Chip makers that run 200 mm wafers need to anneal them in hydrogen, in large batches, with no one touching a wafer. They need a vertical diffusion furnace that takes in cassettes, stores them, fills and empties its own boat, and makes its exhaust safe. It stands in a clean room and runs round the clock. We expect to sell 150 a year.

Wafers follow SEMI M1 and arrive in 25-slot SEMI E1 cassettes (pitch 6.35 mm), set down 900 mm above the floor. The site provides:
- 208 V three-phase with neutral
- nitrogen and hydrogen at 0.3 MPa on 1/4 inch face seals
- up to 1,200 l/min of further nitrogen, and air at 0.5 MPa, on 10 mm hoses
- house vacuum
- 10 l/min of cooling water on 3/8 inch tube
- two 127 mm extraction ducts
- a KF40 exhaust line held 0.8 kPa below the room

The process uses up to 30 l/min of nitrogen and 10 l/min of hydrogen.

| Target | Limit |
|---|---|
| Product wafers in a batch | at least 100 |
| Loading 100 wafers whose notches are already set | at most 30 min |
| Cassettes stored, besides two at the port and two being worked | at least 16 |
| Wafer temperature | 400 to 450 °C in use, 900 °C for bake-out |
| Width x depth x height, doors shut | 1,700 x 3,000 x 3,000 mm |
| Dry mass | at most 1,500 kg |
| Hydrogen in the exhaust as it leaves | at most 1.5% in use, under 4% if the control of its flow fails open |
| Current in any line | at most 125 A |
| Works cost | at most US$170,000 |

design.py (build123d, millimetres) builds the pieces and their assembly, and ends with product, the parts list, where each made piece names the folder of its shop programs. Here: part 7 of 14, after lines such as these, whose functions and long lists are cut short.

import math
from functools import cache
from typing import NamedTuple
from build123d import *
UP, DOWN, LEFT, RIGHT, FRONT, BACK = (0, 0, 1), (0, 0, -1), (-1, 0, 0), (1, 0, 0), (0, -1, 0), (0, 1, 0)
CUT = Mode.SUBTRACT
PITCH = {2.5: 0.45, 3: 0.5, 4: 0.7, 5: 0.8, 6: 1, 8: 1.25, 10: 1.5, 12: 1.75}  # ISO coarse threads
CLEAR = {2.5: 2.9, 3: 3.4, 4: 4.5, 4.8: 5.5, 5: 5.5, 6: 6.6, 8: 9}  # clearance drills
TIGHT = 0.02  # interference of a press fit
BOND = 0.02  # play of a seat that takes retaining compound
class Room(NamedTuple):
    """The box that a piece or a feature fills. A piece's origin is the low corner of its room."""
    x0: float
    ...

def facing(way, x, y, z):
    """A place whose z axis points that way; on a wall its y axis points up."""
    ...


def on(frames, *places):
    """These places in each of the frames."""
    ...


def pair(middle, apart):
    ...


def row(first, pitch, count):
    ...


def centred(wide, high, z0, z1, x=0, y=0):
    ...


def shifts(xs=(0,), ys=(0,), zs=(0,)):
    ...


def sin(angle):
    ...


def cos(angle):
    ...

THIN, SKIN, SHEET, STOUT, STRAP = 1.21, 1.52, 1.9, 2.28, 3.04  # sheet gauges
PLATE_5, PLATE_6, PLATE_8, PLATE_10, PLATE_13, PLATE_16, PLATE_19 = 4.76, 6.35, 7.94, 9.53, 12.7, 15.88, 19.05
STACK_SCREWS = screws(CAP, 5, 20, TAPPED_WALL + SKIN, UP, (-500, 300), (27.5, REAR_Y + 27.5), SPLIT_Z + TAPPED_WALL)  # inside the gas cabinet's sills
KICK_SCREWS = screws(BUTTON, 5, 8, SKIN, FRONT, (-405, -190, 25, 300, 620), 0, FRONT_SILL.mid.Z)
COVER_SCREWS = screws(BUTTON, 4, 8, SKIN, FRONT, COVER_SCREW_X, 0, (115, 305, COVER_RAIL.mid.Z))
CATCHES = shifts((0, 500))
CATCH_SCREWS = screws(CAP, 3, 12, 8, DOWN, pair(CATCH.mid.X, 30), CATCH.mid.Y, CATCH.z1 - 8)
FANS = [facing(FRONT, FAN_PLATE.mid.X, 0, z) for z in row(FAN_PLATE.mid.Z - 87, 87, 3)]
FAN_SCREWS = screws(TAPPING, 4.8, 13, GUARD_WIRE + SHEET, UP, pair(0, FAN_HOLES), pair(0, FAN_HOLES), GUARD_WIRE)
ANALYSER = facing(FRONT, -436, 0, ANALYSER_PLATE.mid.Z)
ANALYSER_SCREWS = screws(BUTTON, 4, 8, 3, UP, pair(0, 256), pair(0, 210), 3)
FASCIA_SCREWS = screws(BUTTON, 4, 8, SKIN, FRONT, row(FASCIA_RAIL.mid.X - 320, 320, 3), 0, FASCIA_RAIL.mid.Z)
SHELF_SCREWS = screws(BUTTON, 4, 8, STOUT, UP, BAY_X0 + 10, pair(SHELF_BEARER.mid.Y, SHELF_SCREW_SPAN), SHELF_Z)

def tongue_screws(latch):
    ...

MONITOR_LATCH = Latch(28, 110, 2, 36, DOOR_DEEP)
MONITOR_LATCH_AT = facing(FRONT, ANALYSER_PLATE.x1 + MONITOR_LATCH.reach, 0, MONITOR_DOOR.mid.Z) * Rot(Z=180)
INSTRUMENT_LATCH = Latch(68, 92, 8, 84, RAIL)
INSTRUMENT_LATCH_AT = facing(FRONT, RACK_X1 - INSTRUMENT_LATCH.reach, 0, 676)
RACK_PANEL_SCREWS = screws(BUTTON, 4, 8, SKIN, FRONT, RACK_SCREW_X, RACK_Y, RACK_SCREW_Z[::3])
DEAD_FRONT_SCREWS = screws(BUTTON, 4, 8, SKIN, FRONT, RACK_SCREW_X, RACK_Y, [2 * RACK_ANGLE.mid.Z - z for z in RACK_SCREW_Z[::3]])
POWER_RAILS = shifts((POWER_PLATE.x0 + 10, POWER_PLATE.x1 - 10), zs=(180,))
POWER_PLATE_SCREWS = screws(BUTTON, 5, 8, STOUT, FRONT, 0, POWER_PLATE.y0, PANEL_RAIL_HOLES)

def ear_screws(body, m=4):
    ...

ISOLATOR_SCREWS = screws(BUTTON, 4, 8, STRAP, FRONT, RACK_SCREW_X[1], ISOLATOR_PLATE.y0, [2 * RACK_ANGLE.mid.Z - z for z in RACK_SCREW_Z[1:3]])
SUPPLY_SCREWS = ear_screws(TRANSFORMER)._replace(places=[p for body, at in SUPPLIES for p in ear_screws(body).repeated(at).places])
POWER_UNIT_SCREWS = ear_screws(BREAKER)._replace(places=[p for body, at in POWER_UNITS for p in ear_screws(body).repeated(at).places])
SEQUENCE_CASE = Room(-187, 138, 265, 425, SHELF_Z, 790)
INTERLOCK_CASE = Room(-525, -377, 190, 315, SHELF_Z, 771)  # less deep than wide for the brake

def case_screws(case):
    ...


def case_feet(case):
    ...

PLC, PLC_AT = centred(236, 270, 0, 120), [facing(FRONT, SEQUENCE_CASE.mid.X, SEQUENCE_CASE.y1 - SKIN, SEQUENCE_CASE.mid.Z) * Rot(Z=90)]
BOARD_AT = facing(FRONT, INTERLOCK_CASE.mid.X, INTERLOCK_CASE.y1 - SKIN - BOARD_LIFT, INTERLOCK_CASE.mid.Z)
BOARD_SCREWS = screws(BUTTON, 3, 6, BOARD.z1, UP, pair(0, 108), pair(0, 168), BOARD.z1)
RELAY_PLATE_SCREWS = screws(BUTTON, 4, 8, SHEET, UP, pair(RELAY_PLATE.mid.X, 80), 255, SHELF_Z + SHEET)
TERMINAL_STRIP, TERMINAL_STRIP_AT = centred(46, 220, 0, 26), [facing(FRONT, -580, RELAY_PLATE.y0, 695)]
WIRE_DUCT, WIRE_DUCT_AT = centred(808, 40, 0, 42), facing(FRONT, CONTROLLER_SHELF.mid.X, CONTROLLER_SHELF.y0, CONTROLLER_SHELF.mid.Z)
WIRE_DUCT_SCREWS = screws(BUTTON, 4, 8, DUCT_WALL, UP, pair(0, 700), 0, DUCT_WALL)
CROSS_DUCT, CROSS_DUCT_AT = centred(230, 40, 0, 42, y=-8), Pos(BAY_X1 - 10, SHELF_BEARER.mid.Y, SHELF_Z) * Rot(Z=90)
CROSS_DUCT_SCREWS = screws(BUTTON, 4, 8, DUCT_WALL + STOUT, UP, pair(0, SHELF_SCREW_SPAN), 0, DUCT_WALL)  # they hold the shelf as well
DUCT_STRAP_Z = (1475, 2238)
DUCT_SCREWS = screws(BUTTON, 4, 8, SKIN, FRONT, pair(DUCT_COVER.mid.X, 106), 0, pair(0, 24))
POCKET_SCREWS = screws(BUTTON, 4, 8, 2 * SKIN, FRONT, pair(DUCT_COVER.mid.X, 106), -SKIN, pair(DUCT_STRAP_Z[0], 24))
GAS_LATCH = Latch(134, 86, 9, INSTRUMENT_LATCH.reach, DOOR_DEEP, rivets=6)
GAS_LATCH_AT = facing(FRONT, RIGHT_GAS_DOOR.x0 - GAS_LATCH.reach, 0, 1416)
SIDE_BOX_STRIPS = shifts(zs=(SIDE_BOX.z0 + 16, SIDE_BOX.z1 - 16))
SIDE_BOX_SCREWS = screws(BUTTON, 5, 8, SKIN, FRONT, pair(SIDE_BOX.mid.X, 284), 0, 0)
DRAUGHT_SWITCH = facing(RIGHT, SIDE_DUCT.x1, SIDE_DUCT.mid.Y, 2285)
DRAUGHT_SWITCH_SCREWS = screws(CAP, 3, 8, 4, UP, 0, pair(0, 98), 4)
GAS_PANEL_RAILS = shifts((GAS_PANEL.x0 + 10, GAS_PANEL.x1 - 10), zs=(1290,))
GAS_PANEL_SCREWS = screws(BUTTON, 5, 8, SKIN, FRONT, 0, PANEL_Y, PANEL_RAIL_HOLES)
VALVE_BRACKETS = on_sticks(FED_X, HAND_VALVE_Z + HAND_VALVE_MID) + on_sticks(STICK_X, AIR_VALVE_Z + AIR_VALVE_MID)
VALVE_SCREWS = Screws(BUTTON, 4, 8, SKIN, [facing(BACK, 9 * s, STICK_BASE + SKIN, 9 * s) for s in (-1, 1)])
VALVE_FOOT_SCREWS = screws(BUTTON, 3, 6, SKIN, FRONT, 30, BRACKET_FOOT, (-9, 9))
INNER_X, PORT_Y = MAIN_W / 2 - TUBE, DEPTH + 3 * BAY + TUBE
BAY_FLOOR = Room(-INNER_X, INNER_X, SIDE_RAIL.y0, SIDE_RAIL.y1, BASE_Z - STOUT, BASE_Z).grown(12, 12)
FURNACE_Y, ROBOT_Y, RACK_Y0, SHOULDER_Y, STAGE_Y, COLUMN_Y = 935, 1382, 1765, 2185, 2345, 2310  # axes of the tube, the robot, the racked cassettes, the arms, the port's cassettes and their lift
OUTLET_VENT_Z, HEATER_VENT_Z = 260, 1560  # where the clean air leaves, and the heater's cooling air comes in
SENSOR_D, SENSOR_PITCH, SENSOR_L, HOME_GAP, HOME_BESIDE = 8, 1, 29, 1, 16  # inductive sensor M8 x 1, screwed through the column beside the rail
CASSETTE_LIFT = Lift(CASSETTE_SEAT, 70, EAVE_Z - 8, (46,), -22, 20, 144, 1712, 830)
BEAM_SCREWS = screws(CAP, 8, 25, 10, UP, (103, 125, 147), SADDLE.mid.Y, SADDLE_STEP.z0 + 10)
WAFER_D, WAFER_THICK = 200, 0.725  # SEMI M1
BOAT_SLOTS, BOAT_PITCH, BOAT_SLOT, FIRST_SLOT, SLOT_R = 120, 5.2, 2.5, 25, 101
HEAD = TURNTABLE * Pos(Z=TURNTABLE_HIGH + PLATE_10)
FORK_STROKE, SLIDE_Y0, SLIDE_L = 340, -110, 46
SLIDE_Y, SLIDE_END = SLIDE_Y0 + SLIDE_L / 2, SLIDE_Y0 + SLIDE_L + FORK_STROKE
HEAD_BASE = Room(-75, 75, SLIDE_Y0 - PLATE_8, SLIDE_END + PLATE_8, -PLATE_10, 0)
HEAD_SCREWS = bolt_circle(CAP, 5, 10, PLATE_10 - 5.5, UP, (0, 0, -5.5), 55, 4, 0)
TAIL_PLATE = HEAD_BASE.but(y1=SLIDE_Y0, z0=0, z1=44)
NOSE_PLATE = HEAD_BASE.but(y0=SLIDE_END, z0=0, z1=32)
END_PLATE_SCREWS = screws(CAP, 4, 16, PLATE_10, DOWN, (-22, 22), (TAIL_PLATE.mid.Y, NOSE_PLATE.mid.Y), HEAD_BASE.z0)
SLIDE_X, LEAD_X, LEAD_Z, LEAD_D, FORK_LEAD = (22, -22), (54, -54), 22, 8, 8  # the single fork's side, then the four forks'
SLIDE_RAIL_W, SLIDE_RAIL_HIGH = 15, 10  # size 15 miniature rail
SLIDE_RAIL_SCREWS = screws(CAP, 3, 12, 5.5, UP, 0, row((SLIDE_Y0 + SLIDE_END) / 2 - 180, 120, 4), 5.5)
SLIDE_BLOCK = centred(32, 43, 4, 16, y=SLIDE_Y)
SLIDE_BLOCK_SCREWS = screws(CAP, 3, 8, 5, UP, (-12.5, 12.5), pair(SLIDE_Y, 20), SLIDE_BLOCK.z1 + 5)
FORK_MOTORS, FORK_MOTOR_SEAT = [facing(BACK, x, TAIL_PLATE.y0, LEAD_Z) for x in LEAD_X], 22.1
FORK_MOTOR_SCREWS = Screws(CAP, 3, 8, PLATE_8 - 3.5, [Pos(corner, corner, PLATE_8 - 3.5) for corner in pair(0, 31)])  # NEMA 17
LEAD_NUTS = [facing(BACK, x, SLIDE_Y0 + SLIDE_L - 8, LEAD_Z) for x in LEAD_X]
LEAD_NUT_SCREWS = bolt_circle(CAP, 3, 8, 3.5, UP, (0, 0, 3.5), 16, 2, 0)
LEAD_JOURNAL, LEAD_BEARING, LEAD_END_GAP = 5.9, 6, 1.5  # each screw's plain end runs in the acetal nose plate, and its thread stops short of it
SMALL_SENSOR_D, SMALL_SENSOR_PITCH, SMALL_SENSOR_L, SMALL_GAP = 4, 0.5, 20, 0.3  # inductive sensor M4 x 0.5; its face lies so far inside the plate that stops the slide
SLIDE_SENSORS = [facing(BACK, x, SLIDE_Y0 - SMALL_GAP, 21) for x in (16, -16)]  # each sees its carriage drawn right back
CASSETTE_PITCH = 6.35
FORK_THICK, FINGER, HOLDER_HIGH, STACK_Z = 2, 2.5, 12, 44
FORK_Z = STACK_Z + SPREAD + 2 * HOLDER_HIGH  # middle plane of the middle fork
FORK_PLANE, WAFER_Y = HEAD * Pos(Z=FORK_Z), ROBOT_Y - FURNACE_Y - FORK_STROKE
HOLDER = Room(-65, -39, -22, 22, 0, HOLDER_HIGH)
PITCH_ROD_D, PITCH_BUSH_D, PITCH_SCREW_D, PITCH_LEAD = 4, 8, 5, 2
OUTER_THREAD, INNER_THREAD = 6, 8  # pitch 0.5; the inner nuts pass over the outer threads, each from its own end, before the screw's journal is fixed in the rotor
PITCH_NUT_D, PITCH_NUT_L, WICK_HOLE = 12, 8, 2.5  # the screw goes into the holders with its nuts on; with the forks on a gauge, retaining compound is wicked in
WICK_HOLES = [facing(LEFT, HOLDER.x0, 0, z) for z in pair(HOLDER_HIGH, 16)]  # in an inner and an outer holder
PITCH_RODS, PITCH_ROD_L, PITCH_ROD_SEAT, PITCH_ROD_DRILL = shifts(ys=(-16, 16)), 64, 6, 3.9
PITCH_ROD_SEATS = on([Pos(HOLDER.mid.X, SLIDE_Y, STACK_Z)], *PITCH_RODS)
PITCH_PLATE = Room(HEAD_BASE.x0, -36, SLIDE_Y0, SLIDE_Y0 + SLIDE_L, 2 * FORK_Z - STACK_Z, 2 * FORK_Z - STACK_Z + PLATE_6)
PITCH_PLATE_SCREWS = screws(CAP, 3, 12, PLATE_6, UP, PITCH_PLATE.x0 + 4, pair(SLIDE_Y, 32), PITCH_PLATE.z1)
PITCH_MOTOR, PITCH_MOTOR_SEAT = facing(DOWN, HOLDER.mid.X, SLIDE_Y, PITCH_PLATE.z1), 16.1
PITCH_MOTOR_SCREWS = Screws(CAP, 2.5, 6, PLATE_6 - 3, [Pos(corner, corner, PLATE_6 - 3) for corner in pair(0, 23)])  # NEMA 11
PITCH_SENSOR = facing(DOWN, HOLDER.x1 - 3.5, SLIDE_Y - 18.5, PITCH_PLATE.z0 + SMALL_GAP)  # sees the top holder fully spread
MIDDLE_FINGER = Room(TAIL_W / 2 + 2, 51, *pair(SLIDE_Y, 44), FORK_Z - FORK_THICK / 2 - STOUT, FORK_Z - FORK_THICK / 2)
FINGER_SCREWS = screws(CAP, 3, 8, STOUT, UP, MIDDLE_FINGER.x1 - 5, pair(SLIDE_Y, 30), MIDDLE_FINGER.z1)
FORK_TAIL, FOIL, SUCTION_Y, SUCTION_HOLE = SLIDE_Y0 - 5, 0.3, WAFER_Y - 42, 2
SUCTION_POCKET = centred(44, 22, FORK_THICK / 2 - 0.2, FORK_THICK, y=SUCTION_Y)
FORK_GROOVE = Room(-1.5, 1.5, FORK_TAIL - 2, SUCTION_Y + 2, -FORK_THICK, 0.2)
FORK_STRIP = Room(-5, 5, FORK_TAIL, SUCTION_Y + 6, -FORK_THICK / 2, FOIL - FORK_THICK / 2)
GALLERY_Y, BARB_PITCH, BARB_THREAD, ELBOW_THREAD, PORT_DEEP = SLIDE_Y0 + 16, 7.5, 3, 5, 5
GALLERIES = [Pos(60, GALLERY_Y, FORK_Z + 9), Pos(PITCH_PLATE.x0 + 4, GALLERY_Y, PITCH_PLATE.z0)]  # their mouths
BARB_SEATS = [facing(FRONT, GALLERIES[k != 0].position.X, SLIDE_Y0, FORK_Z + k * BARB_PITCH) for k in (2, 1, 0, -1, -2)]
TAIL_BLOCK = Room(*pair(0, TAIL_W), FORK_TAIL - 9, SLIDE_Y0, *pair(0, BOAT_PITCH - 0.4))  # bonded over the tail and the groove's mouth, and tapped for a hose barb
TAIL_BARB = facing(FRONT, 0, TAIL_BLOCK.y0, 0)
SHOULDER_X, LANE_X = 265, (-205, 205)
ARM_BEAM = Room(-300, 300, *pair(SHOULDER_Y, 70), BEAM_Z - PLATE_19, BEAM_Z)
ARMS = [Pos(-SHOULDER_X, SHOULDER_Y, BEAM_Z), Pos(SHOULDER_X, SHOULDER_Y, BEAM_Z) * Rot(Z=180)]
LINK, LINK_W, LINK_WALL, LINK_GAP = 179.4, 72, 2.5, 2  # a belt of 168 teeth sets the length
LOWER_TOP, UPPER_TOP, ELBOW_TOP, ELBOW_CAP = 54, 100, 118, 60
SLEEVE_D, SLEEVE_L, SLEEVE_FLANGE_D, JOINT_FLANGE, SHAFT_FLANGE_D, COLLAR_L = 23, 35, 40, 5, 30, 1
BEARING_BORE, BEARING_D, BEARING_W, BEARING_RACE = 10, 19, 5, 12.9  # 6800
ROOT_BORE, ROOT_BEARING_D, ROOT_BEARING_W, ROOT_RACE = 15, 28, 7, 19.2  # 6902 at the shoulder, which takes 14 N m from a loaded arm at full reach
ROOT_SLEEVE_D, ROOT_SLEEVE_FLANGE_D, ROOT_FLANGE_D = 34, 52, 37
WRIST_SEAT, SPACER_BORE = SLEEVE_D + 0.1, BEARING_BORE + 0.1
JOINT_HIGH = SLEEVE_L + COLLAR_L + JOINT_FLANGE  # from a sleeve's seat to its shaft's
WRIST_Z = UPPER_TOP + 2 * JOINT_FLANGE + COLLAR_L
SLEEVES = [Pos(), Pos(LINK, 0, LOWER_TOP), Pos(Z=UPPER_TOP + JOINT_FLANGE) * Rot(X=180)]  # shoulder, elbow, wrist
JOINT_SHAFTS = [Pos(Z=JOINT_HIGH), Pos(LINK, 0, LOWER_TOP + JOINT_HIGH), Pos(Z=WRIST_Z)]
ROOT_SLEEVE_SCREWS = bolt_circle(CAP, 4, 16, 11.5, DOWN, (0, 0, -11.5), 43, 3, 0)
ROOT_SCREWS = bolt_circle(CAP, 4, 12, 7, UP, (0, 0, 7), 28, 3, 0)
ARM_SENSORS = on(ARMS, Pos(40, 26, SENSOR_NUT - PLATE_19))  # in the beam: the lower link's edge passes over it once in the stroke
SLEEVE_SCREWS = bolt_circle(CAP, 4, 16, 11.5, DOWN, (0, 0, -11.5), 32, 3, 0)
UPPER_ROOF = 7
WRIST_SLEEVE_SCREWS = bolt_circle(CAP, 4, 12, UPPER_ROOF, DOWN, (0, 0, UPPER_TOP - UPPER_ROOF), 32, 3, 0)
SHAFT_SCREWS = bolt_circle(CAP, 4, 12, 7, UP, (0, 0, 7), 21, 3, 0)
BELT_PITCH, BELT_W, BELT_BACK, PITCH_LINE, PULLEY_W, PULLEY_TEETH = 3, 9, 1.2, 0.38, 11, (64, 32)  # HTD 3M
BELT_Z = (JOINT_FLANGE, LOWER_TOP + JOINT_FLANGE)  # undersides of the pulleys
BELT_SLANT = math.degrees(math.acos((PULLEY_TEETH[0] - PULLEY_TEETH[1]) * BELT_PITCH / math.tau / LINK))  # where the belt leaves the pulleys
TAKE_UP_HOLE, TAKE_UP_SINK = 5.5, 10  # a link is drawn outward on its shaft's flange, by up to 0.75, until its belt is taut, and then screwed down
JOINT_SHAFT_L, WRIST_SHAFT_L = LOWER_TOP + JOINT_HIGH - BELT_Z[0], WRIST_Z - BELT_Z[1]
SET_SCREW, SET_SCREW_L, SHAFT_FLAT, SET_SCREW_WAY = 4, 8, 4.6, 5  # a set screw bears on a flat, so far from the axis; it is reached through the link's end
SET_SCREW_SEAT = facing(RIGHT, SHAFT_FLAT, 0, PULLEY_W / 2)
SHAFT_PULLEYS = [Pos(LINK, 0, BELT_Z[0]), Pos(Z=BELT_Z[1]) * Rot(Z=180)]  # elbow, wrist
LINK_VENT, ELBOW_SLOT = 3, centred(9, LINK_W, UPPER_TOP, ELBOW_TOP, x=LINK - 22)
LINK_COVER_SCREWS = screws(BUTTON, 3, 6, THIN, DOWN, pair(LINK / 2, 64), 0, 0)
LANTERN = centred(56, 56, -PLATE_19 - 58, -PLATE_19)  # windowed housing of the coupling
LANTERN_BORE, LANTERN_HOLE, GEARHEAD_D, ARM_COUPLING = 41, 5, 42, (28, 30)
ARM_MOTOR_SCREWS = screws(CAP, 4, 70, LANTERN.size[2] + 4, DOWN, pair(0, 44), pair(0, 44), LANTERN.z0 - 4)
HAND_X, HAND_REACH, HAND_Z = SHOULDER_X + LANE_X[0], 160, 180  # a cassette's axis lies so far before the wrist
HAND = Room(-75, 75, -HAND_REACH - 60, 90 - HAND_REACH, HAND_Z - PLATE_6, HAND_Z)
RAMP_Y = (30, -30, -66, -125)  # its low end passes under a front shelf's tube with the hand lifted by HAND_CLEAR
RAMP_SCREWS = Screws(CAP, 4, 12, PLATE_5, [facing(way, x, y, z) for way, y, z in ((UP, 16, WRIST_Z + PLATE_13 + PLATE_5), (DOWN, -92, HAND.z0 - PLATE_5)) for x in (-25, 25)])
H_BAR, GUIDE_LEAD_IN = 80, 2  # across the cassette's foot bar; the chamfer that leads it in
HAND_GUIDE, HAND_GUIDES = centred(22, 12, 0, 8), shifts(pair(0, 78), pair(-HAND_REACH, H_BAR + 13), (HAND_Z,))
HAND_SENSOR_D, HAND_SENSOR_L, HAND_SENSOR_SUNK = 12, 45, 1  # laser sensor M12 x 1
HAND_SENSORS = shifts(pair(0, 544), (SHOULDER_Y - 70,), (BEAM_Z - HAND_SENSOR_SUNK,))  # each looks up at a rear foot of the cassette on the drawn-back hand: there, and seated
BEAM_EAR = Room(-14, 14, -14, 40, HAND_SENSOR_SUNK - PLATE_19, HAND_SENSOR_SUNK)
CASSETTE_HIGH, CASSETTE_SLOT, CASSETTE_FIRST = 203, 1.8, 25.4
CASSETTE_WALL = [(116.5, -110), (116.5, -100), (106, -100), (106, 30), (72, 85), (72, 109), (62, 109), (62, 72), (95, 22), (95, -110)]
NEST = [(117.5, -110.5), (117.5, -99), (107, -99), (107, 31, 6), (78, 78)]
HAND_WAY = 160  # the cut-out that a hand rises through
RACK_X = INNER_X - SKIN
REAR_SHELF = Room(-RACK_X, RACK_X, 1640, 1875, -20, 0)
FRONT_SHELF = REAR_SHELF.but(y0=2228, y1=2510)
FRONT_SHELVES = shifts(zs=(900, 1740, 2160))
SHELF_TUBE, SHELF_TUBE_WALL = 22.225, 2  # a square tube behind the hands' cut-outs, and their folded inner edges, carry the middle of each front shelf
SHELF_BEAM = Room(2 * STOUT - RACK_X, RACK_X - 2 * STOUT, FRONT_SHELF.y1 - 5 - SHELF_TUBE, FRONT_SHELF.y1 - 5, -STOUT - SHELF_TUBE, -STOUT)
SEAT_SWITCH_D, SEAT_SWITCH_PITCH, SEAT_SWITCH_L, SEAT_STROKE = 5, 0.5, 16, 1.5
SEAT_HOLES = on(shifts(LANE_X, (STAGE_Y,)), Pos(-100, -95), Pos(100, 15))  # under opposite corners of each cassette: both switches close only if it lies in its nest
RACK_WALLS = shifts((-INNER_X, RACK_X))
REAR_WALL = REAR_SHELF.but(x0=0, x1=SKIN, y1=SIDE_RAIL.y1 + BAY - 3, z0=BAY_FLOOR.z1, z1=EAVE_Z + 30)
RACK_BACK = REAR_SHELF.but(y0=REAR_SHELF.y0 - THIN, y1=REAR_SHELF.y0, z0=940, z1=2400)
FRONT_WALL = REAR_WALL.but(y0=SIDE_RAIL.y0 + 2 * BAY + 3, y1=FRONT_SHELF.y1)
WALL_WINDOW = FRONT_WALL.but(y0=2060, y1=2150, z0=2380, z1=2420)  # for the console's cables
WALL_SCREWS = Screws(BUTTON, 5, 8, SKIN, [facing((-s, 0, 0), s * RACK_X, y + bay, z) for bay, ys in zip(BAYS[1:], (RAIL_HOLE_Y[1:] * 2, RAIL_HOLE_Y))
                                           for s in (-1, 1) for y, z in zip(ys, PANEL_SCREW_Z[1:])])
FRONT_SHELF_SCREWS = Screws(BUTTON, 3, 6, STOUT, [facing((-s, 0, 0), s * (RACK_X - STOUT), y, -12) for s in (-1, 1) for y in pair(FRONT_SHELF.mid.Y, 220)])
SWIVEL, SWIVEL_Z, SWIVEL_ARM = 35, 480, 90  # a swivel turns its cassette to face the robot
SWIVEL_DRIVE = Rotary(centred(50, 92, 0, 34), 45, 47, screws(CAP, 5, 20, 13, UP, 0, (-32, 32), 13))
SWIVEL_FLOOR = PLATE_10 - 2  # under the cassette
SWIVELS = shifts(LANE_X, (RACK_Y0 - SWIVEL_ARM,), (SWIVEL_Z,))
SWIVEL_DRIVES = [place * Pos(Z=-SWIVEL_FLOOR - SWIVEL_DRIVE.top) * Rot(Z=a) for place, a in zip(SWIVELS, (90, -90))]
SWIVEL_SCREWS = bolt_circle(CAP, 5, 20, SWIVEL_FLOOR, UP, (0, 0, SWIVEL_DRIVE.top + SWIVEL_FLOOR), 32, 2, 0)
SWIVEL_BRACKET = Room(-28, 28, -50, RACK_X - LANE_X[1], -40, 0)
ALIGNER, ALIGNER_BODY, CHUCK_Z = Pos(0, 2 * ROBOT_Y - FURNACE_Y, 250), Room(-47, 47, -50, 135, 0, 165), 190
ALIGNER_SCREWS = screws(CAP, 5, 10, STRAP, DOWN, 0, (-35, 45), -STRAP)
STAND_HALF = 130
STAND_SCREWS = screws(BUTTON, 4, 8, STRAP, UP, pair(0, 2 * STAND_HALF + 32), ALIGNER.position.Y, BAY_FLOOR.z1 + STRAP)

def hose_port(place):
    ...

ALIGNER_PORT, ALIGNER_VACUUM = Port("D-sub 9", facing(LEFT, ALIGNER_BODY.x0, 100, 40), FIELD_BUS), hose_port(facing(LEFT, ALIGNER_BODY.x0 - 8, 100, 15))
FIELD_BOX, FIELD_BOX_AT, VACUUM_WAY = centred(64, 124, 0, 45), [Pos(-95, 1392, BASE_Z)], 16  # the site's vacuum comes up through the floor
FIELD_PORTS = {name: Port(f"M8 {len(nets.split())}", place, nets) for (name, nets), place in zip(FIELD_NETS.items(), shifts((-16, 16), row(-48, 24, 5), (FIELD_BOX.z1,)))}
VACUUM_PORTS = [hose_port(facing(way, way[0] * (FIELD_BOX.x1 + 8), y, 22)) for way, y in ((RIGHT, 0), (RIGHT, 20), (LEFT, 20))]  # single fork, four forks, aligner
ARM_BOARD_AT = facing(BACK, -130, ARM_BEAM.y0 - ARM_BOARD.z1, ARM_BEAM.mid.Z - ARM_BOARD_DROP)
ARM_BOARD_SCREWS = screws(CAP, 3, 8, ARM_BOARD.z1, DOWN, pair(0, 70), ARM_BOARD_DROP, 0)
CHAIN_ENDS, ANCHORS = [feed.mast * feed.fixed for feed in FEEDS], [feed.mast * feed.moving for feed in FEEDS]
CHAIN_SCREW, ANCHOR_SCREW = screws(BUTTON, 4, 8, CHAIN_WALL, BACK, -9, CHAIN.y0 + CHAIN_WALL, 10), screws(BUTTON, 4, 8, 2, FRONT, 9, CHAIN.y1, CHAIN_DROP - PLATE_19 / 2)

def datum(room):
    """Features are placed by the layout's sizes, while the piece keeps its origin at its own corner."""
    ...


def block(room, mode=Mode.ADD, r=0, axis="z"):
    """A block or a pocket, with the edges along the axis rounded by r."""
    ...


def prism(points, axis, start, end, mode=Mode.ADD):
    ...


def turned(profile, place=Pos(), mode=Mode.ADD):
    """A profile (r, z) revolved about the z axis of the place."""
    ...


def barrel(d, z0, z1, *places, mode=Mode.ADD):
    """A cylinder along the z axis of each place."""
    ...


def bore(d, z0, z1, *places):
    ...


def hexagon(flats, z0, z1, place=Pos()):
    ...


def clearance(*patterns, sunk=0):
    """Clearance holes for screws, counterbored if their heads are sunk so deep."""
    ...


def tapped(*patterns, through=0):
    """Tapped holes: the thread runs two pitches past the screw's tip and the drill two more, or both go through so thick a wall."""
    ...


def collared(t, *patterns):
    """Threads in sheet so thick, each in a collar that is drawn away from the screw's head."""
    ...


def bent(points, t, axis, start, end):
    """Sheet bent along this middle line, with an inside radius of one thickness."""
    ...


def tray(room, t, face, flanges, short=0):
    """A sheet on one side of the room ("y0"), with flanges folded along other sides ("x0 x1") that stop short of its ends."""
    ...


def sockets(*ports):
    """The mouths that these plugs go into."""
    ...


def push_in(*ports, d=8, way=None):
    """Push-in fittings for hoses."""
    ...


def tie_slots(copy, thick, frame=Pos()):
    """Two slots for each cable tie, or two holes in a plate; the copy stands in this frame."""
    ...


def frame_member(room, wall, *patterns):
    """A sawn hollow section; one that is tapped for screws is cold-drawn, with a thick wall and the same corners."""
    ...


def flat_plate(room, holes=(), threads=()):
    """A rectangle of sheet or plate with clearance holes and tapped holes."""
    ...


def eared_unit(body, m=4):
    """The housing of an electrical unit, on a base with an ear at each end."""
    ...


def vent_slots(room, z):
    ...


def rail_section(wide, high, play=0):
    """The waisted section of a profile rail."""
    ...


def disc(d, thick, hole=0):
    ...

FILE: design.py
def make_head_base():
    with BuildPart() as base, datum(HEAD_BASE):
        block(HEAD_BASE)
        bore(24, HEAD_BASE.z0, 0)
        tie_slots("Head base-1", PLATE_10, HEAD)
        clearance(HEAD_SCREWS, sunk=5.5)
        clearance(END_PLATE_SCREWS)
        tapped(SLIDE_RAIL_SCREWS.repeated(shifts(SLIDE_X)), through=PLATE_10)
    return base.part


def make_tail_plate():
    with BuildPart() as plate, datum(TAIL_PLATE):
        block(TAIL_PLATE)
        bore(FORK_MOTOR_SEAT, 0, PLATE_8, *FORK_MOTORS)
        bore(18, 0, PLATE_8, facing(BACK, 0, TAIL_PLATE.y0, 11))  # cables and hoses
        bore(SMALL_SENSOR_D, -PLATE_8, SMALL_GAP, *SLIDE_SENSORS)
        clearance(FORK_MOTOR_SCREWS.repeated(FORK_MOTORS), sunk=3.5)
        tapped(END_PLATE_SCREWS)
    return plate.part


def make_nose_plate():
    with BuildPart() as plate, datum(NOSE_PLATE):
        block(NOSE_PLATE)
        bore(LEAD_BEARING, 0, HEAD_BASE.size[1], *FORK_MOTORS)  # the lead screws' ends run here
        tapped(END_PLATE_SCREWS)
    return plate.part


def slide_section(play, y0, y1, mode=Mode.ADD):
    prism([p[::-1] for p in rail_section(SLIDE_RAIL_W, SLIDE_RAIL_HIGH, play)], "y", y0, y1, mode)


def make_fork_rail():
    with BuildPart() as rail:
        slide_section(0, SLIDE_Y0 + 0.5, SLIDE_END - 0.5)
        clearance(SLIDE_RAIL_SCREWS, sunk=4.5)
    return rail.part


def make_fork_block():
    with BuildPart() as carriage:
        block(SLIDE_BLOCK)
        slide_section(0.03, SLIDE_BLOCK.y0, SLIDE_BLOCK.y1, CUT)
        tapped(SLIDE_BLOCK_SCREWS)
    return carriage.part


def stepper_case(side, long, pilot, shaft, pattern):
    """A stepper's face lies on z = 0, its body below."""
    with BuildPart() as case:
        block(centred(side, side, -long, 0))
        chamfer(case.edges().filter_by(Axis.Z), side / 14)
        barrel(pilot, 0, 2)
        bore(shaft + 0.1, -8, 2)
        bore(side / 2 + 0.2, 7.9 - long, -7.9)
        tapped(pattern)
    return case.part


def stepper_screw(side, long, shaft, reach):
    with BuildPart() as rotor:
        barrel(side / 2, 8 - long, -8)
        barrel(shaft, -8, reach)
    return rotor.part


def make_fork_screw():
    with BuildPart() as screw:
        add(stepper_screw(42, 48, LEAD_D, HEAD_BASE.size[1] - PLATE_8 - LEAD_END_GAP))
        barrel(LEAD_JOURNAL, 0, HEAD_BASE.size[1])
    return screw.part


def make_slide_sensor():
    with BuildPart() as sensor:
        barrel(SMALL_SENSOR_D, -SMALL_SENSOR_L, 0)
    return sensor.part


def make_fork_nut():
    with BuildPart() as nut:
        barrel(22, 0, LEAD_NUT_SCREWS.grip)
        barrel(10.2, -11.5, 0)
        bore(LEAD_D + 0.1, -11.5, LEAD_NUT_SCREWS.grip)
        clearance(LEAD_NUT_SCREWS)
    return nut.part


def fork_carriage(k, top):
    """A carriage on block k, round its lead screw, with this outline above the nut."""
    side = 1 - 2 * k
    foot = [(41, 26), (4, 26), (4, SLIDE_BLOCK.z1), (41, SLIDE_BLOCK.z1), (41, 8), (top[0][0], 8)]
    prism([(z, side * x) for x, z in foot + top], "y", SLIDE_Y0, SLIDE_Y0 + SLIDE_L)
    bore(10.5, -SLIDE_L, 0, LEAD_NUTS[k])
    bore(23, 0, 8, LEAD_NUTS[k])
    tapped(LEAD_NUT_SCREWS.repeated(LEAD_NUTS))
    clearance(SLIDE_BLOCK_SCREWS.repeated(shifts(SLIDE_X)), sunk=5)


def fitting_seats(m, deep, *places):
    """Holes so deep, with a thread for a hose fitting in their mouths."""
    bore(m, -PORT_DEEP, 0, *places)
    bore(m - PITCH[m], -deep, -PORT_DEEP, *places)


def make_single_carriage():
    top, step = GALLERIES[0].position.Z, MIDDLE_FINGER.x1 + 0.5
    with BuildPart() as carriage:
        fork_carriage(0, [(68, top), (step, top), (step, MIDDLE_FINGER.z0), (41, MIDDLE_FINGER.z0)])
        tapped(FINGER_SCREWS)
        fitting_seats(ELBOW_THREAD, top - FORK_Z + 3, GALLERIES[0])
        fitting_seats(BARB_THREAD, GALLERY_Y - SLIDE_Y0, BARB_SEATS[2])
    return carriage.part


def make_middle_finger():
    return flat_plate(MIDDLE_FINGER, holes=[FINGER_SCREWS])

def make_stack_carriage():
    wall = -PITCH_PLATE.x0
    with BuildPart() as carriage:
        fork_carriage(1, [(wall, PITCH_PLATE.z0), (wall - 8, PITCH_PLATE.z0), (wall - 8, STACK_Z), (41, STACK_Z)])
        bore(PITCH_ROD_D + BOND, -PITCH_ROD_SEAT, 0, *PITCH_ROD_SEATS)
        bore(PITCH_ROD_DRILL, -PITCH_ROD_SEAT - 1, 0, *PITCH_ROD_SEATS)
        tapped(PITCH_PLATE_SCREWS)
        fitting_seats(ELBOW_THREAD, PITCH_PLATE.z0 - BARB_SEATS[-1].position.Z + 3, GALLERIES[1])
        fitting_seats(BARB_THREAD, GALLERY_Y - SLIDE_Y0, *BARB_SEATS[:2], *BARB_SEATS[3:])
    return carriage.part


def make_pitch_plate():
    with BuildPart() as plate, datum(PITCH_PLATE):
        block(PITCH_PLATE)
        bore(PITCH_MOTOR_SEAT, 0, PLATE_6, PITCH_MOTOR)
        bore(PITCH_ROD_D + BOND, 0, PLATE_6, *on([PITCH_MOTOR], *PITCH_RODS))
        clearance(PITCH_MOTOR_SCREWS.repeated([PITCH_MOTOR]), sunk=3)
        clearance(PITCH_PLATE_SCREWS)
        with Locations(GALLERIES[1]):
            block(centred(19, 9, 0, PLATE_6, x=-5), CUT, 4.2)  # round the gallery's fitting
        bore(SMALL_SENSOR_D, -PLATE_6, SMALL_GAP, PITCH_SENSOR)
    return plate.part


def make_pitch_screw():
    middle, end = PITCH_PLATE.z1 - FORK_Z, PITCH_PLATE.z1 - STACK_Z - 0.5
    with BuildPart() as screw:
        add(stepper_screw(28, 32, PITCH_SCREW_D, PLATE_6))
        barrel(OUTER_THREAD, PLATE_6, end)
        barrel(INNER_THREAD, *pair(middle, 2 * HOLDER_HIGH))
    return screw.part


def make_pitch_nut(d):
    return disc(PITCH_NUT_D, PITCH_NUT_L, d + 0.1)


def fork_holder(k):
    """The holder of the fork that lies k pitches from the middle one."""
    body = HOLDER.but(z0=(k - 1) * HOLDER_HIGH, z1=k * HOLDER_HIGH)
    seat = k * BOAT_PITCH + FORK_THICK / 2
    with BuildPart() as holder:
        block(body)
        block(HOLDER.but(x0=HOLDER.x1, x1=-30, z0=max(seat, body.z0), z1=seat + FINGER + 2))
        block(HOLDER.but(x0=HOLDER.x1 + 1, x1=25, z0=seat, z1=seat + FINGER))
        bore(PITCH_NUT_D + BOND, body.z0, body.z1, Pos(HOLDER.mid.X, 0))
        bore(WICK_HOLE, -HOLDER.size[0], 0, WICK_HOLES[k - 1])
        bore(PITCH_BUSH_D + BOND, body.z0, body.z1, *on([Pos(HOLDER.mid.X, 0)], *PITCH_RODS))
    return holder.part


def make_inner_holder():
    return fork_holder(1)


def make_outer_holder():
    return fork_holder(2)


def make_wafer_fork(thick=FORK_THICK):
    tip = WAFER_Y + 70
    with BuildPart() as fork:
        prism(both_sides([(25, FORK_TAIL, 3), (25, -20, 40), (35, 20, 40), (35, tip, 5), (21, tip, 5), (21, WAFER_Y - 22, 20)]), "z", *pair(0, thick))
        block(FORK_STRIP.grown(0.3, 2).but(z0=-thick), CUT, 1.5)
        block(FORK_GROOVE, CUT, 1.4)
        block(SUCTION_POCKET, CUT, 10)
        bore(SUCTION_HOLE, 0, thick, Pos(Y=SUCTION_Y))
    return fork.part


def make_fork_tail_block():
    with BuildPart() as tail:
        block(TAIL_BLOCK)
        block(TAIL_BLOCK.but(y0=FORK_TAIL, z0=-FORK_THICK / 2, z1=FORK_THICK / 2).grown(z=0.05), CUT)
        fitting_seats(BARB_THREAD, FORK_TAIL - TAIL_BLOCK.y0, TAIL_BARB)
    return tail.part


def make_fork_strip():
    return flat_plate(FORK_STRIP)


# Cassette transfer

def milled_arm_beam():
    with BuildPart() as beam, datum(ARM_BEAM):
        block(ARM_BEAM, r=8)
        with Locations(*HAND_SENSORS):
            block(BEAM_EAR, r=4)
        fillet(beam.edges().filter_by(Axis.Z).filter_by(lambda edge: abs(edge.center().Y) < 0.01 and 10 < edge.center().X < ARM_BEAM.size[0] - 10), 7)
        clearance(BEAM_SCREWS.repeated([CASSETTE_LIFT.saddle]), sunk=PLATE_19 - BEAM_SCREWS.grip)
        clearance(ROOT_SLEEVE_SCREWS.repeated(ARMS), sunk=PLATE_19 - ROOT_SLEEVE_SCREWS.grip)
        bore(22, -PLATE_19, 0, *ARMS)
        tapped(ARM_MOTOR_SCREWS.repeated(ARMS), ANCHOR_SCREW.repeated(ANCHORS[1:]), ARM_BOARD_SCREWS.repeated([ARM_BOARD_AT]))
        tie_slots("Arm beam-1", PLATE_19)
    return beam.part


def make_arm_beam():
    with BuildPart() as beam:
        add(milled_arm_beam())
        bore(SENSOR_D, -SENSOR_L, 0, *on([ARM_BEAM.at.inverse()], *ARM_SENSORS))
        bore(HAND_SENSOR_D, -PLATE_19, HAND_SENSOR_SUNK, *on([ARM_BEAM.at.inverse()], *HAND_SENSORS))
    return beam.part


def bearing_sleeve(d, flange, bearing, wide, pattern):
    with BuildPart() as sleeve:
        barrel(flange, 0, JOINT_FLANGE)
        barrel(d, 0, SLEEVE_L)
        bore(bearing - 2, 0, SLEEVE_L)
        bore(bearing - TIGHT / 2, 0, wide, *shifts(zs=(0, SLEEVE_L - wide)))
        tapped(pattern, through=JOINT_FLANGE)
    return sleeve.part


def make_joint_sleeve():
    return bearing_sleeve(SLEEVE_D, SLEEVE_FLANGE_D, BEARING_D, BEARING_W, SLEEVE_SCREWS)


def make_shoulder_sleeve():
    return bearing_sleeve(ROOT_SLEEVE_D, ROOT_SLEEVE_FLANGE_D, ROOT_BEARING_D, ROOT_BEARING_W, ROOT_SLEEVE_SCREWS)


def make_shoulder_shaft():
    """Under its bearings it steps down to the coupling's bore."""
    with BuildPart() as shaft:
        barrel(BEARING_BORE, -JOINT_SHAFT_L, 0)
        chamfer(shaft.edges().sort_by(Axis.Z)[0], 0.5)
        barrel(ROOT_BORE, -JOINT_HIGH - 2, 0)
        barrel(ROOT_BORE + 3, -JOINT_FLANGE - COLLAR_L, 0)
        barrel(ROOT_FLANGE_D, -JOINT_FLANGE, 0)
        tapped(ROOT_SCREWS, through=JOINT_FLANGE)
    return shaft.part


def flanged_shaft(long):
    with BuildPart() as shaft:
        barrel(BEARING_BORE, -long, 0)
        chamfer(shaft.edges().sort_by(Axis.Z)[0], 0.5)
        barrel(12.5, -JOINT_FLANGE - COLLAR_L, 0)
        barrel(SHAFT_FLANGE_D, -JOINT_FLANGE, 0)
        tapped(SHAFT_SCREWS, through=JOINT_FLANGE)
    return shaft.part


def flatted_shaft(long, turn):
    with BuildPart() as shaft:
        add(flanged_shaft(long))
        with Locations(Rot(Z=turn)):
            block(Room(SHAFT_FLAT, BEARING_BORE, *pair(0, BEARING_BORE), -long, PULLEY_W - long), CUT)
    return shaft.part


def make_joint_shaft():
    return flatted_shaft(JOINT_SHAFT_L, 0)


def make_wrist_shaft():
    return flatted_shaft(WRIST_SHAFT_L, 180)


def make_elbow_spacer():
    return disc(12.7, LOWER_TOP - BELT_Z[0] - PULLEY_W, SPACER_BORE)


def pulley_radius(teeth):
    return teeth * BELT_PITCH / math.tau - PITCH_LINE


def toothed_pulley(teeth, seat):
    r = pulley_radius(teeth)
    with BuildPart() as pulley:
        with BuildSketch():
            Circle(r)
            with PolarLocations(r - 0.3, teeth):
                Circle(0.95, mode=CUT)
        extrude(amount=PULLEY_W - 0.5)
        barrel(2 * r + 4, 0, 0.5, *shifts(zs=(0, PULLEY_W - 1)))  # flanges
        barrel(round(seat) + 2.5, 0, PULLEY_W)
        bore(seat, 0, PULLEY_W)
    return pulley.part


def make_standing_pulley(teeth, sleeve):
    return toothed_pulley(teeth, sleeve - TIGHT)


def make_shaft_pulley(teeth):
    with BuildPart() as pulley:
        add(toothed_pulley(teeth, BEARING_BORE + 0.02))
        bore(SET_SCREW, -SHAFT_FLAT, SET_SCREW_L + 1, SET_SCREW_SEAT)
        bore(CLEAR[SET_SCREW], SET_SCREW_L + 1, pulley_radius(teeth), SET_SCREW_SEAT)
    return pulley.part


def make_set_screw():
    r = SET_SCREW / 2
    with BuildPart() as screw:
        turned([(0, -SET_SCREW_L), (r - 0.45, -SET_SCREW_L), (r, 0.48 - SET_SCREW_L), (r, 0), (0, 0)])
        with BuildSketch():
            RegularPolygon(r / 2, 6, major_radius=False)
        extrude(amount=-3, mode=CUT)
    return screw.part


def belt_loop(out, mode):
    """The outline that lies so far outside both pulleys."""
    big, small = (pulley_radius(teeth) + out for teeth in PULLEY_TEETH)
    corners = [(x + r * cos(BELT_SLANT), side * r * sin(BELT_SLANT)) for x, r, side in ((0, big, -1), (LINK, small, -1), (LINK, small, 1), (0, big, 1))]
    with BuildLine(mode=Mode.PRIVATE) as loop:
        lower, upper = Line(*corners[:2]), Line(*corners[2:])
        TangentArc(corners[1], corners[2], tangent=lower % 1)
        TangentArc(corners[3], corners[0], tangent=upper % 1)
    add(extrude(Face(loop.wire()), BELT_W, dir=UP, mode=Mode.PRIVATE), mode=mode)


def make_arm_belt():
    with BuildPart() as belt:
        belt_loop(BELT_BACK, Mode.ADD)
        belt_loop(0, CUT)
    return belt.part


def link_outline(wide, z0, z1, mode=Mode.ADD):
    with BuildSketch(Plane.XY.offset(z0), mode=Mode.PRIVATE) as section:
        SlotCenterPoint((LINK / 2, 0), (LINK, 0), wide)
    extrude(section.sketch, z1 - z0, mode=mode)


def link_holes(seat, pulley):
    """The mouths and sizes of the holes in a link's wall: one for the set screw, and a vent in each flank."""
    return [(pulley * SET_SCREW_SEAT * Pos(Z=LINK_W / 2 - SHAFT_FLAT), SET_SCREW_WAY), *((facing(way, LINK / 2, way[1] * LINK_W / 2, seat + LOWER_TOP / 2), LINK_VENT) for way in (FRONT, BACK))]


def hollow_link(seat, top):
    """A link that is open below, with two posts for its cover between the belt's runs."""
    z0, ceiling = seat + LINK_GAP + THIN, seat + JOINT_HIGH
    link_outline(LINK_W, z0, top)
    link_outline(LINK_W - 2 * LINK_WALL, z0, ceiling, CUT)
    barrel(10, z0, ceiling, *(Pos(place.position) for place in LINK_COVER_SCREWS.places))
    tapped(LINK_COVER_SCREWS.repeated([Pos(Z=seat + LINK_GAP)]))


def take_up_holes(pattern):
    bore(TAKE_UP_HOLE, -pattern.grip, 0, *pattern.places)
    bore(TAKE_UP_SINK, 0, ELBOW_TOP, *pattern.places)


def milled_lower_link():
    with BuildPart() as link:
        hollow_link(0, LOWER_TOP)
        take_up_holes(ROOT_SCREWS.repeated(JOINT_SHAFTS[:1]))
        clearance(SLEEVE_SCREWS.repeated(SLEEVES[1:2]), sunk=5)
        bore(16, 0, LOWER_TOP, Pos(LINK, 0))
    return link.part


def milled_upper_link():
    with BuildPart() as link:
        hollow_link(LOWER_TOP, ELBOW_TOP)
        block(Room(-LINK_W, LINK - ELBOW_CAP, -LINK_W, LINK_W, UPPER_TOP, ELBOW_TOP), CUT)
        block(ELBOW_SLOT, CUT)
        link_outline(LINK_W, UPPER_TOP - UPPER_ROOF, UPPER_TOP)
        bore(LINK_W - 2 * LINK_WALL, LOWER_TOP, LOWER_TOP + JOINT_HIGH, Pos(X=LINK))
        take_up_holes(SHAFT_SCREWS.repeated(JOINT_SHAFTS[1:2]))
        clearance(WRIST_SLEEVE_SCREWS)
        bore(WRIST_SEAT, LOWER_TOP, UPPER_TOP)
    return link.part


def drilled_link(milled, holes):
    with BuildPart() as link:
        add(milled)
        for mouth, d in holes:
            bore(d, -2 * LINK_WALL, 1, mouth)
    return link.part


def make_lower_link():
    return drilled_link(milled_lower_link(), link_holes(0, SHAFT_PULLEYS[0]))


def make_upper_link():
    return drilled_link(milled_upper_link(), link_holes(LOWER_TOP, SHAFT_PULLEYS[1]))


def make_link_cover():
    with BuildPart() as cover:
        link_outline(LINK_W, 0, THIN)
        bore(ROOT_SLEEVE_FLANGE_D + 3, 0, THIN)
        clearance(LINK_COVER_SCREWS)
    return cover.part


def make_coupling_housing():
    with BuildPart() as housing, datum(LANTERN):
        block(LANTERN, r=3)
        bore(LANTERN_BORE, LANTERN.z0, LANTERN.z1)
        block(LANTERN.grown(x=-12, z=-10), CUT, 6.5, "y")
        bore(LANTERN_HOLE, -ARM_MOTOR_SCREWS.grip, 0, *ARM_MOTOR_SCREWS.places)
    return housing.part


def make_arm_motor():
    with BuildPart() as motor:
        block(LANTERN.but(z0=-4, z1=0), r=3)
        barrel(LANTERN_BORE - 0.1, 0, 2)
        barrel(GEARHEAD_D + 4, -28, -4)
        block(centred(GEARHEAD_D, GEARHEAD_D, -58, -28), r=8)
        barrel(GEARHEAD_D - 4, -78, -58)  # encoder
        bore(BEARING_BORE + 0.1, -8, 2)
        bore(GEARHEAD_D / 2 + 0.2, -22.1, -7.9)
        clearance(ARM_MOTOR_SCREWS.repeated([Pos(Z=-LANTERN.z0)]))
    return motor.part


def make_wrist_plate():
    r = LINK_W / 2
    with BuildPart() as plate:
        prism([(-r, -r, 12), (HAND_X + 45, -r, 3), (HAND_X + 45, r, 3), (-r, r, 12)], "z", 0, PLATE_13)
        clearance(SHAFT_SCREWS, sunk=PLATE_13)
        tapped(RAMP_SCREWS.repeated([Pos(HAND_X, 0, -WRIST_Z) * Rot(Z=a) for a in (0, 180)]), through=PLATE_13)  # drilled to serve on either arm
    return plate.part


def make_hand_ramp():
    low, high = WRIST_Z + PLATE_13 + PLATE_5 / 2, HAND.z0 - PLATE_5 / 2
    with BuildPart() as ramp:
        bent(list(zip(RAMP_Y, (low, low, high, high))), PLATE_5, "x", -40, 40)
        clearance(RAMP_SCREWS)
    return ramp.part


def make_cassette_hand():
    with BuildPart() as hand, datum(HAND):
        block(HAND, r=5)
        block(centred(90, 50, HAND.z0, HAND.z1, y=-HAND_REACH), CUT, 8)
        with Locations(*HAND_GUIDES):
            block(HAND_GUIDE)
        chamfer(hand.edges().group_by(Axis.Z)[-1], GUIDE_LEAD_IN)
        tapped(RAMP_SCREWS, through=PLATE_6)
    return hand.part


def make_hand_sensor():
    with BuildPart() as sensor:
        barrel(HAND_SENSOR_D, -HAND_SENSOR_L, 0)
        hexagon(17, BEAM_EAR.z0 - 4, BEAM_EAR.z0)
    return sensor.part


def make_seat_switch():
    with BuildPart() as switch:
        barrel(SEAT_SWITCH_D, -SEAT_SWITCH_L, -0.2)
        hexagon(7, -STOUT - 2, -STOUT)
        barrel(2, -0.2, SEAT_STROKE)
    return switch.part


# Stocker

def both_sides(side):
    """An outline from its half at +x."""
    return side + [(-p[0], *p[1:]) for p in side[::-1]]


def rear_ways():
    with Locations(*shifts(LANE_X, (RACK_Y0,))):
        block(Room(*pair(0, HAND_WAY), -66, 150, -STOUT, STOUT), CUT, 8)


def front_ways():
    with Locations(*shifts(LANE_X, (STAGE_Y,))):
        block(Room(*pair(0, HAND_WAY), -150, 135, -STOUT, STOUT), CUT, 8)
    block(Room(-46, 46, SHOULDER_Y, COLUMN_Y + CASSETTE_LIFT.half + 8, -STOUT, STOUT), CUT, 4)


def nest_plate(shelf, y, ways):
    """The sheet on a shelf whose cut-outs locate two cassettes."""
    with BuildPart() as plate, datum(shelf):
        block(shelf.grown(x=-45).but(z0=0, z1=STOUT, **({"y0": shelf.y0 + 5} if shelf is REAR_SHELF else {"y1": shelf.y1 - 5})))
        with Locations(*shifts(LANE_X, (y,))):
            prism(both_sides(NEST), "z", 0, STOUT, CUT)
        ways()
    return plate.part


def make_rear_rack_wall():
    return flat_plate(REAR_WALL, holes=[WALL_SCREWS.repeated([Pos(X=-RACK_X)])])


def make_rack_back():
    return flat_plate(RACK_BACK)


def make_front_rack_wall():
    with BuildPart() as wall, datum(FRONT_WALL):
        block(FRONT_WALL)
        block(WALL_WINDOW, CUT, 10, "x")
        vent_slots(FRONT_WALL, OUTLET_VENT_Z)
        clearance(WALL_SCREWS.repeated([Pos(X=-RACK_X)]))
        collared(SKIN, FRONT_SHELF_SCREWS.repeated(on(FRONT_SHELVES, Pos(X=INNER_X))).within(FRONT_WALL.grown(x=5)))
        tie_slots("Front rack wall-1", SKIN, RACK_WALLS[0])
    return wall.part


def make_right_rack_wall():
    with BuildPart() as wall:
        add(mirror(make_front_rack_wall(), Plane.YZ.offset(SKIN / 2), mode=Mode.PRIVATE))
    return wall.part


def make_rear_shelf():
    with BuildPart() as shelf, datum(REAR_SHELF):
        tray(REAR_SHELF, STOUT, "z1", "y0")
        rear_ways()
    return shelf.part


def make_rear_nest_plate():
    return nest_plate(REAR_SHELF, RACK_Y0, rear_ways)


def make_front_shelf():
    with BuildPart() as shelf, datum(FRONT_SHELF):
        tray(FRONT_SHELF, STOUT, "z1", "x0 x1 y1")
        front_ways()
        edge, end = LANE_X[1] - HAND_WAY / 2, STAGE_Y + 127
        for side in (-1, 1):
            block(Room(*pair(side * edge, 6 * STOUT), FRONT_SHELF.y0, end, -STOUT, 0), CUT)
            fold = side * (edge - STOUT / 2)
            bent([(-STOUT / 2, side * (edge - 4 * STOUT)), (-STOUT / 2, fold), (FRONT_SHELF.z0, fold)], STOUT, "y", FRONT_SHELF.y0, end - 3)
        clearance(FRONT_SHELF_SCREWS)
        bore(SEAT_SWITCH_D, -STOUT, 0, *SEAT_HOLES)
    return shelf.part


def make_shelf_beam():
    return frame_member(SHELF_BEAM, SHELF_TUBE_WALL)


def make_front_nest_plate():
    return nest_plate(FRONT_SHELF, STAGE_Y, front_ways)


def make_swivel_bracket():
    with BuildPart() as bracket, datum(SWIVEL_BRACKET):
        tray(SWIVEL_BRACKET, STRAP, "z1", "x0 x1")
        collared(STRAP, SWIVEL_DRIVE.feet)
        for k, drive in enumerate(SWIVEL_DRIVES, 1):
            tie_slots(f"Swivel bracket-{k}", STRAP, drive)
    return bracket.part


def make_swivel_stage():
    with BuildPart() as stage:
        with Locations((0, SWIVEL_ARM)):
            prism(both_sides([(113, -118, 4), (113, 34), (96, 60), (HAND_WAY / 2, 60), (HAND_WAY / 2, -66, 8)]), "z", -SWIVEL_FLOOR, PLATE_10 - SWIVEL_FLOOR)
            prism(both_sides(NEST), "z", 0, PLATE_10, CUT)
        clearance(SWIVEL_SCREWS.repeated([SWIVELS[0].inverse() * SWIVEL_DRIVES[0]]))
    return stage.part


def make_aligner_stand():
    foot, top = BAY_FLOOR.z1 - ALIGNER.position.Z + STRAP / 2, -STRAP / 2
    with BuildPart() as stand:
        bent([(foot, -STAND_HALF - 28), (foot, -STAND_HALF), (top, -50), (top, 50), (foot, STAND_HALF), (foot, STAND_HALF + 28)], STRAP, "y", -50, 60)
        clearance(ALIGNER_SCREWS, STAND_SCREWS.repeated([ALIGNER.inverse()]))
    return stand.part


def make_wafer_aligner():
    with BuildPart() as aligner:
        block(ALIGNER_BODY, r=4)
        prism([(110, ALIGNER_BODY.z1), (135, ALIGNER_BODY.z1), (135, CHUCK_Z + 35), (85, CHUCK_Z + 35), (85, CHUCK_Z + 18), (110, CHUCK_Z + 18)], "x", -18, 18)  # edge sensor
        bore(16.1, 140, ALIGNER_BODY.z1)
        bore(24.2, 129.9, 140.1)
        tapped(ALIGNER_SCREWS)
        sockets(ALIGNER_PORT)
        push_in(ALIGNER_VACUUM)
    return aligner.part


def make_field_terminal():
    with BuildPart() as terminal:
        eared_unit(FIELD_BOX)
        sockets(*FIELD_PORTS.values())
        push_in(*VACUUM_PORTS)
        push_in(hose_port(facing(DOWN, 0, 0, -12)), d=12)
    return terminal.part


def make_aligner_chuck():
    with BuildPart() as chuck:
        turned([(0, 130), (12, 130), (12, 140), (8, 140), (8, CHUCK_Z - 8), (18, CHUCK_Z - 4), (18, CHUCK_Z), (0, CHUCK_Z)])
    return chuck.part


def make_cassette():
    with BuildPart() as cassette:
        for side in (-1, 1):
            prism([(side * x, y) for x, y in CASSETTE_WALL], "z", 0, CASSETTE_HIGH)
        block(centred(2 * 97, H_BAR, 0, 10))
        prism(both_sides([(100, -100), (100, 28), (68, 80)]), "z", CASSETTE_HIGH - 4, CASSETTE_HIGH)
        with BuildSketch(*(Plane.XY.offset(z) for z in row(CASSETTE_FIRST - CASSETTE_SLOT / 2, CASSETTE_PITCH, 25))):
            SlotCenterPoint((0, -SLOT_R), (0, 0), 2 * SLOT_R)
        extrude(amount=CASSETTE_SLOT, mode=CUT)
    return cassette.part


def make_wafer():
    r = WAFER_D / 2
    with BuildPart() as wafer:
        barrel(WAFER_D, 0, WAFER_THICK)
        prism([(0, r - 1), (2, r + 1), (-2, r + 1)], "z", 0, WAFER_THICK, CUT)
    return wafer.part


# Materials and finishes of the made pieces
IVORY = "#d8d3c4 paint"
IVORY_STEEL = ("mild steel S235", IVORY)
IVORY_SHEET = ("steel DC01", IVORY)
ZINC_SHEET = ("galvanised steel DX51D", "zinc steel")
YELLOW_ZINC = ("steel DC01", "#9c9c6e zinc steel")  # iridescent chromate
STAINLESS = ("stainless steel 304", "stainless")
MIRROR = ("stainless steel 304", "chrome")  # mirror-polished sheet
CLEAN_STEEL = ("stainless steel 316L", "stainless")  # electropolished
ALUMINIUM = ("aluminium 6061-T6", "aluminium")  # clear anodised
QUARTZ = ("quartz glass", "clear")
CARBIDE = ("ceramic SiC", "dark grey ceramic")
WINDOW = ("PC", "clear")
ACETAL = ("acetal (POM)", "light grey plastic")
FIBRE = ("ceramic fibre board", "white ceramic")
ALUMINA = ("ceramic Al2O3", "white ceramic")
PITCH_DRIVE = "stepper motor 28 square with a stepped lead screw (8 x 1 right and left in the middle, 6 x 2 right and left at the ends) and four nuts, 0.06 N m, 24 V 0.7 A"
SHUTTER_ROTARY = "air rotary actuator with table, size 50, 4.6 N m at 0.5 MPa, two shock absorbers of 1.8 J, meter-in and meter-out speed controllers, two end switches"
SWIVEL_ROTARY = "air rotary actuator with table, size 10, 0.9 N m at 0.5 MPa, two shock absorbers of 0.23 J, meter-in and meter-out speed controllers, two end switches"

# Every screw, by what it holds; screws of one size are one piece, counted in this order
# Those on the lifts, the robot, the arms, the swivels and the shutter, and all set screws, are set in a low-outgassing threadlocker
FASTENERS = {
    "Kick screw": KICK_SCREWS,
    "Fascia screw": FASCIA_SCREWS,
    "Cover screw": COVER_SCREWS,
    "Catch screw": CATCH_SCREWS.repeated(CATCHES),
    "Fan screw": FAN_SCREWS.repeated(FANS),
    "Analyser screw": ANALYSER_SCREWS.repeated([ANALYSER]),
    "Monitor tongue screw": tongue_screws(MONITOR_LATCH).repeated([MONITOR_LATCH_AT]),
    "Instrument tongue screw": tongue_screws(INSTRUMENT_LATCH).repeated([INSTRUMENT_LATCH_AT]),
    "Rack screw": RACK_PANEL_SCREWS,
    "Dead front screw": DEAD_FRONT_SCREWS,
    "Isolator screw": ISOLATOR_SCREWS,

    "Power plate screw": POWER_PLATE_SCREWS.repeated(POWER_RAILS),
    "Power unit screw": POWER_UNIT_SCREWS,
    "Supply screw": SUPPLY_SCREWS,
    "Shelf screw": SHELF_SCREWS,
    "Sequence case screw": case_screws(SEQUENCE_CASE),
    "Sequence foot screw": case_feet(SEQUENCE_CASE),
    "Controller screw": ear_screws(PLC, 3).repeated(PLC_AT),
    "Interlock case screw": case_screws(INTERLOCK_CASE),
    "Interlock foot screw": case_feet(INTERLOCK_CASE),
    "Board screw": BOARD_SCREWS.repeated([BOARD_AT]),
    "Terminal plate screw": RELAY_PLATE_SCREWS,
    "Terminal strip screw": ear_screws(TERMINAL_STRIP, 3).repeated(TERMINAL_STRIP_AT),
    "Wire duct screw": WIRE_DUCT_SCREWS.repeated([WIRE_DUCT_AT]),
    "Cross duct screw": CROSS_DUCT_SCREWS.repeated([CROSS_DUCT_AT]),
    "Stack screw": STACK_SCREWS,
    "Duct cover screw": DUCT_SCREWS.repeated([Pos(Z=DUCT_STRAP_Z[1])]),
    "Pocket screw": POCKET_SCREWS,
    "Gas tongue screw": tongue_screws(GAS_LATCH).repeated([GAS_LATCH_AT]),
    "Side box screw": SIDE_BOX_SCREWS.repeated(SIDE_BOX_STRIPS),
    "Draught switch screw": DRAUGHT_SWITCH_SCREWS.repeated([DRAUGHT_SWITCH]),
    "Gas panel screw": GAS_PANEL_SCREWS.repeated(GAS_PANEL_RAILS),
    "Valve screw": VALVE_SCREWS.repeated(VALVE_BRACKETS),
    "Valve foot screw": VALVE_FOOT_SCREWS.repeated(VALVE_BRACKETS),
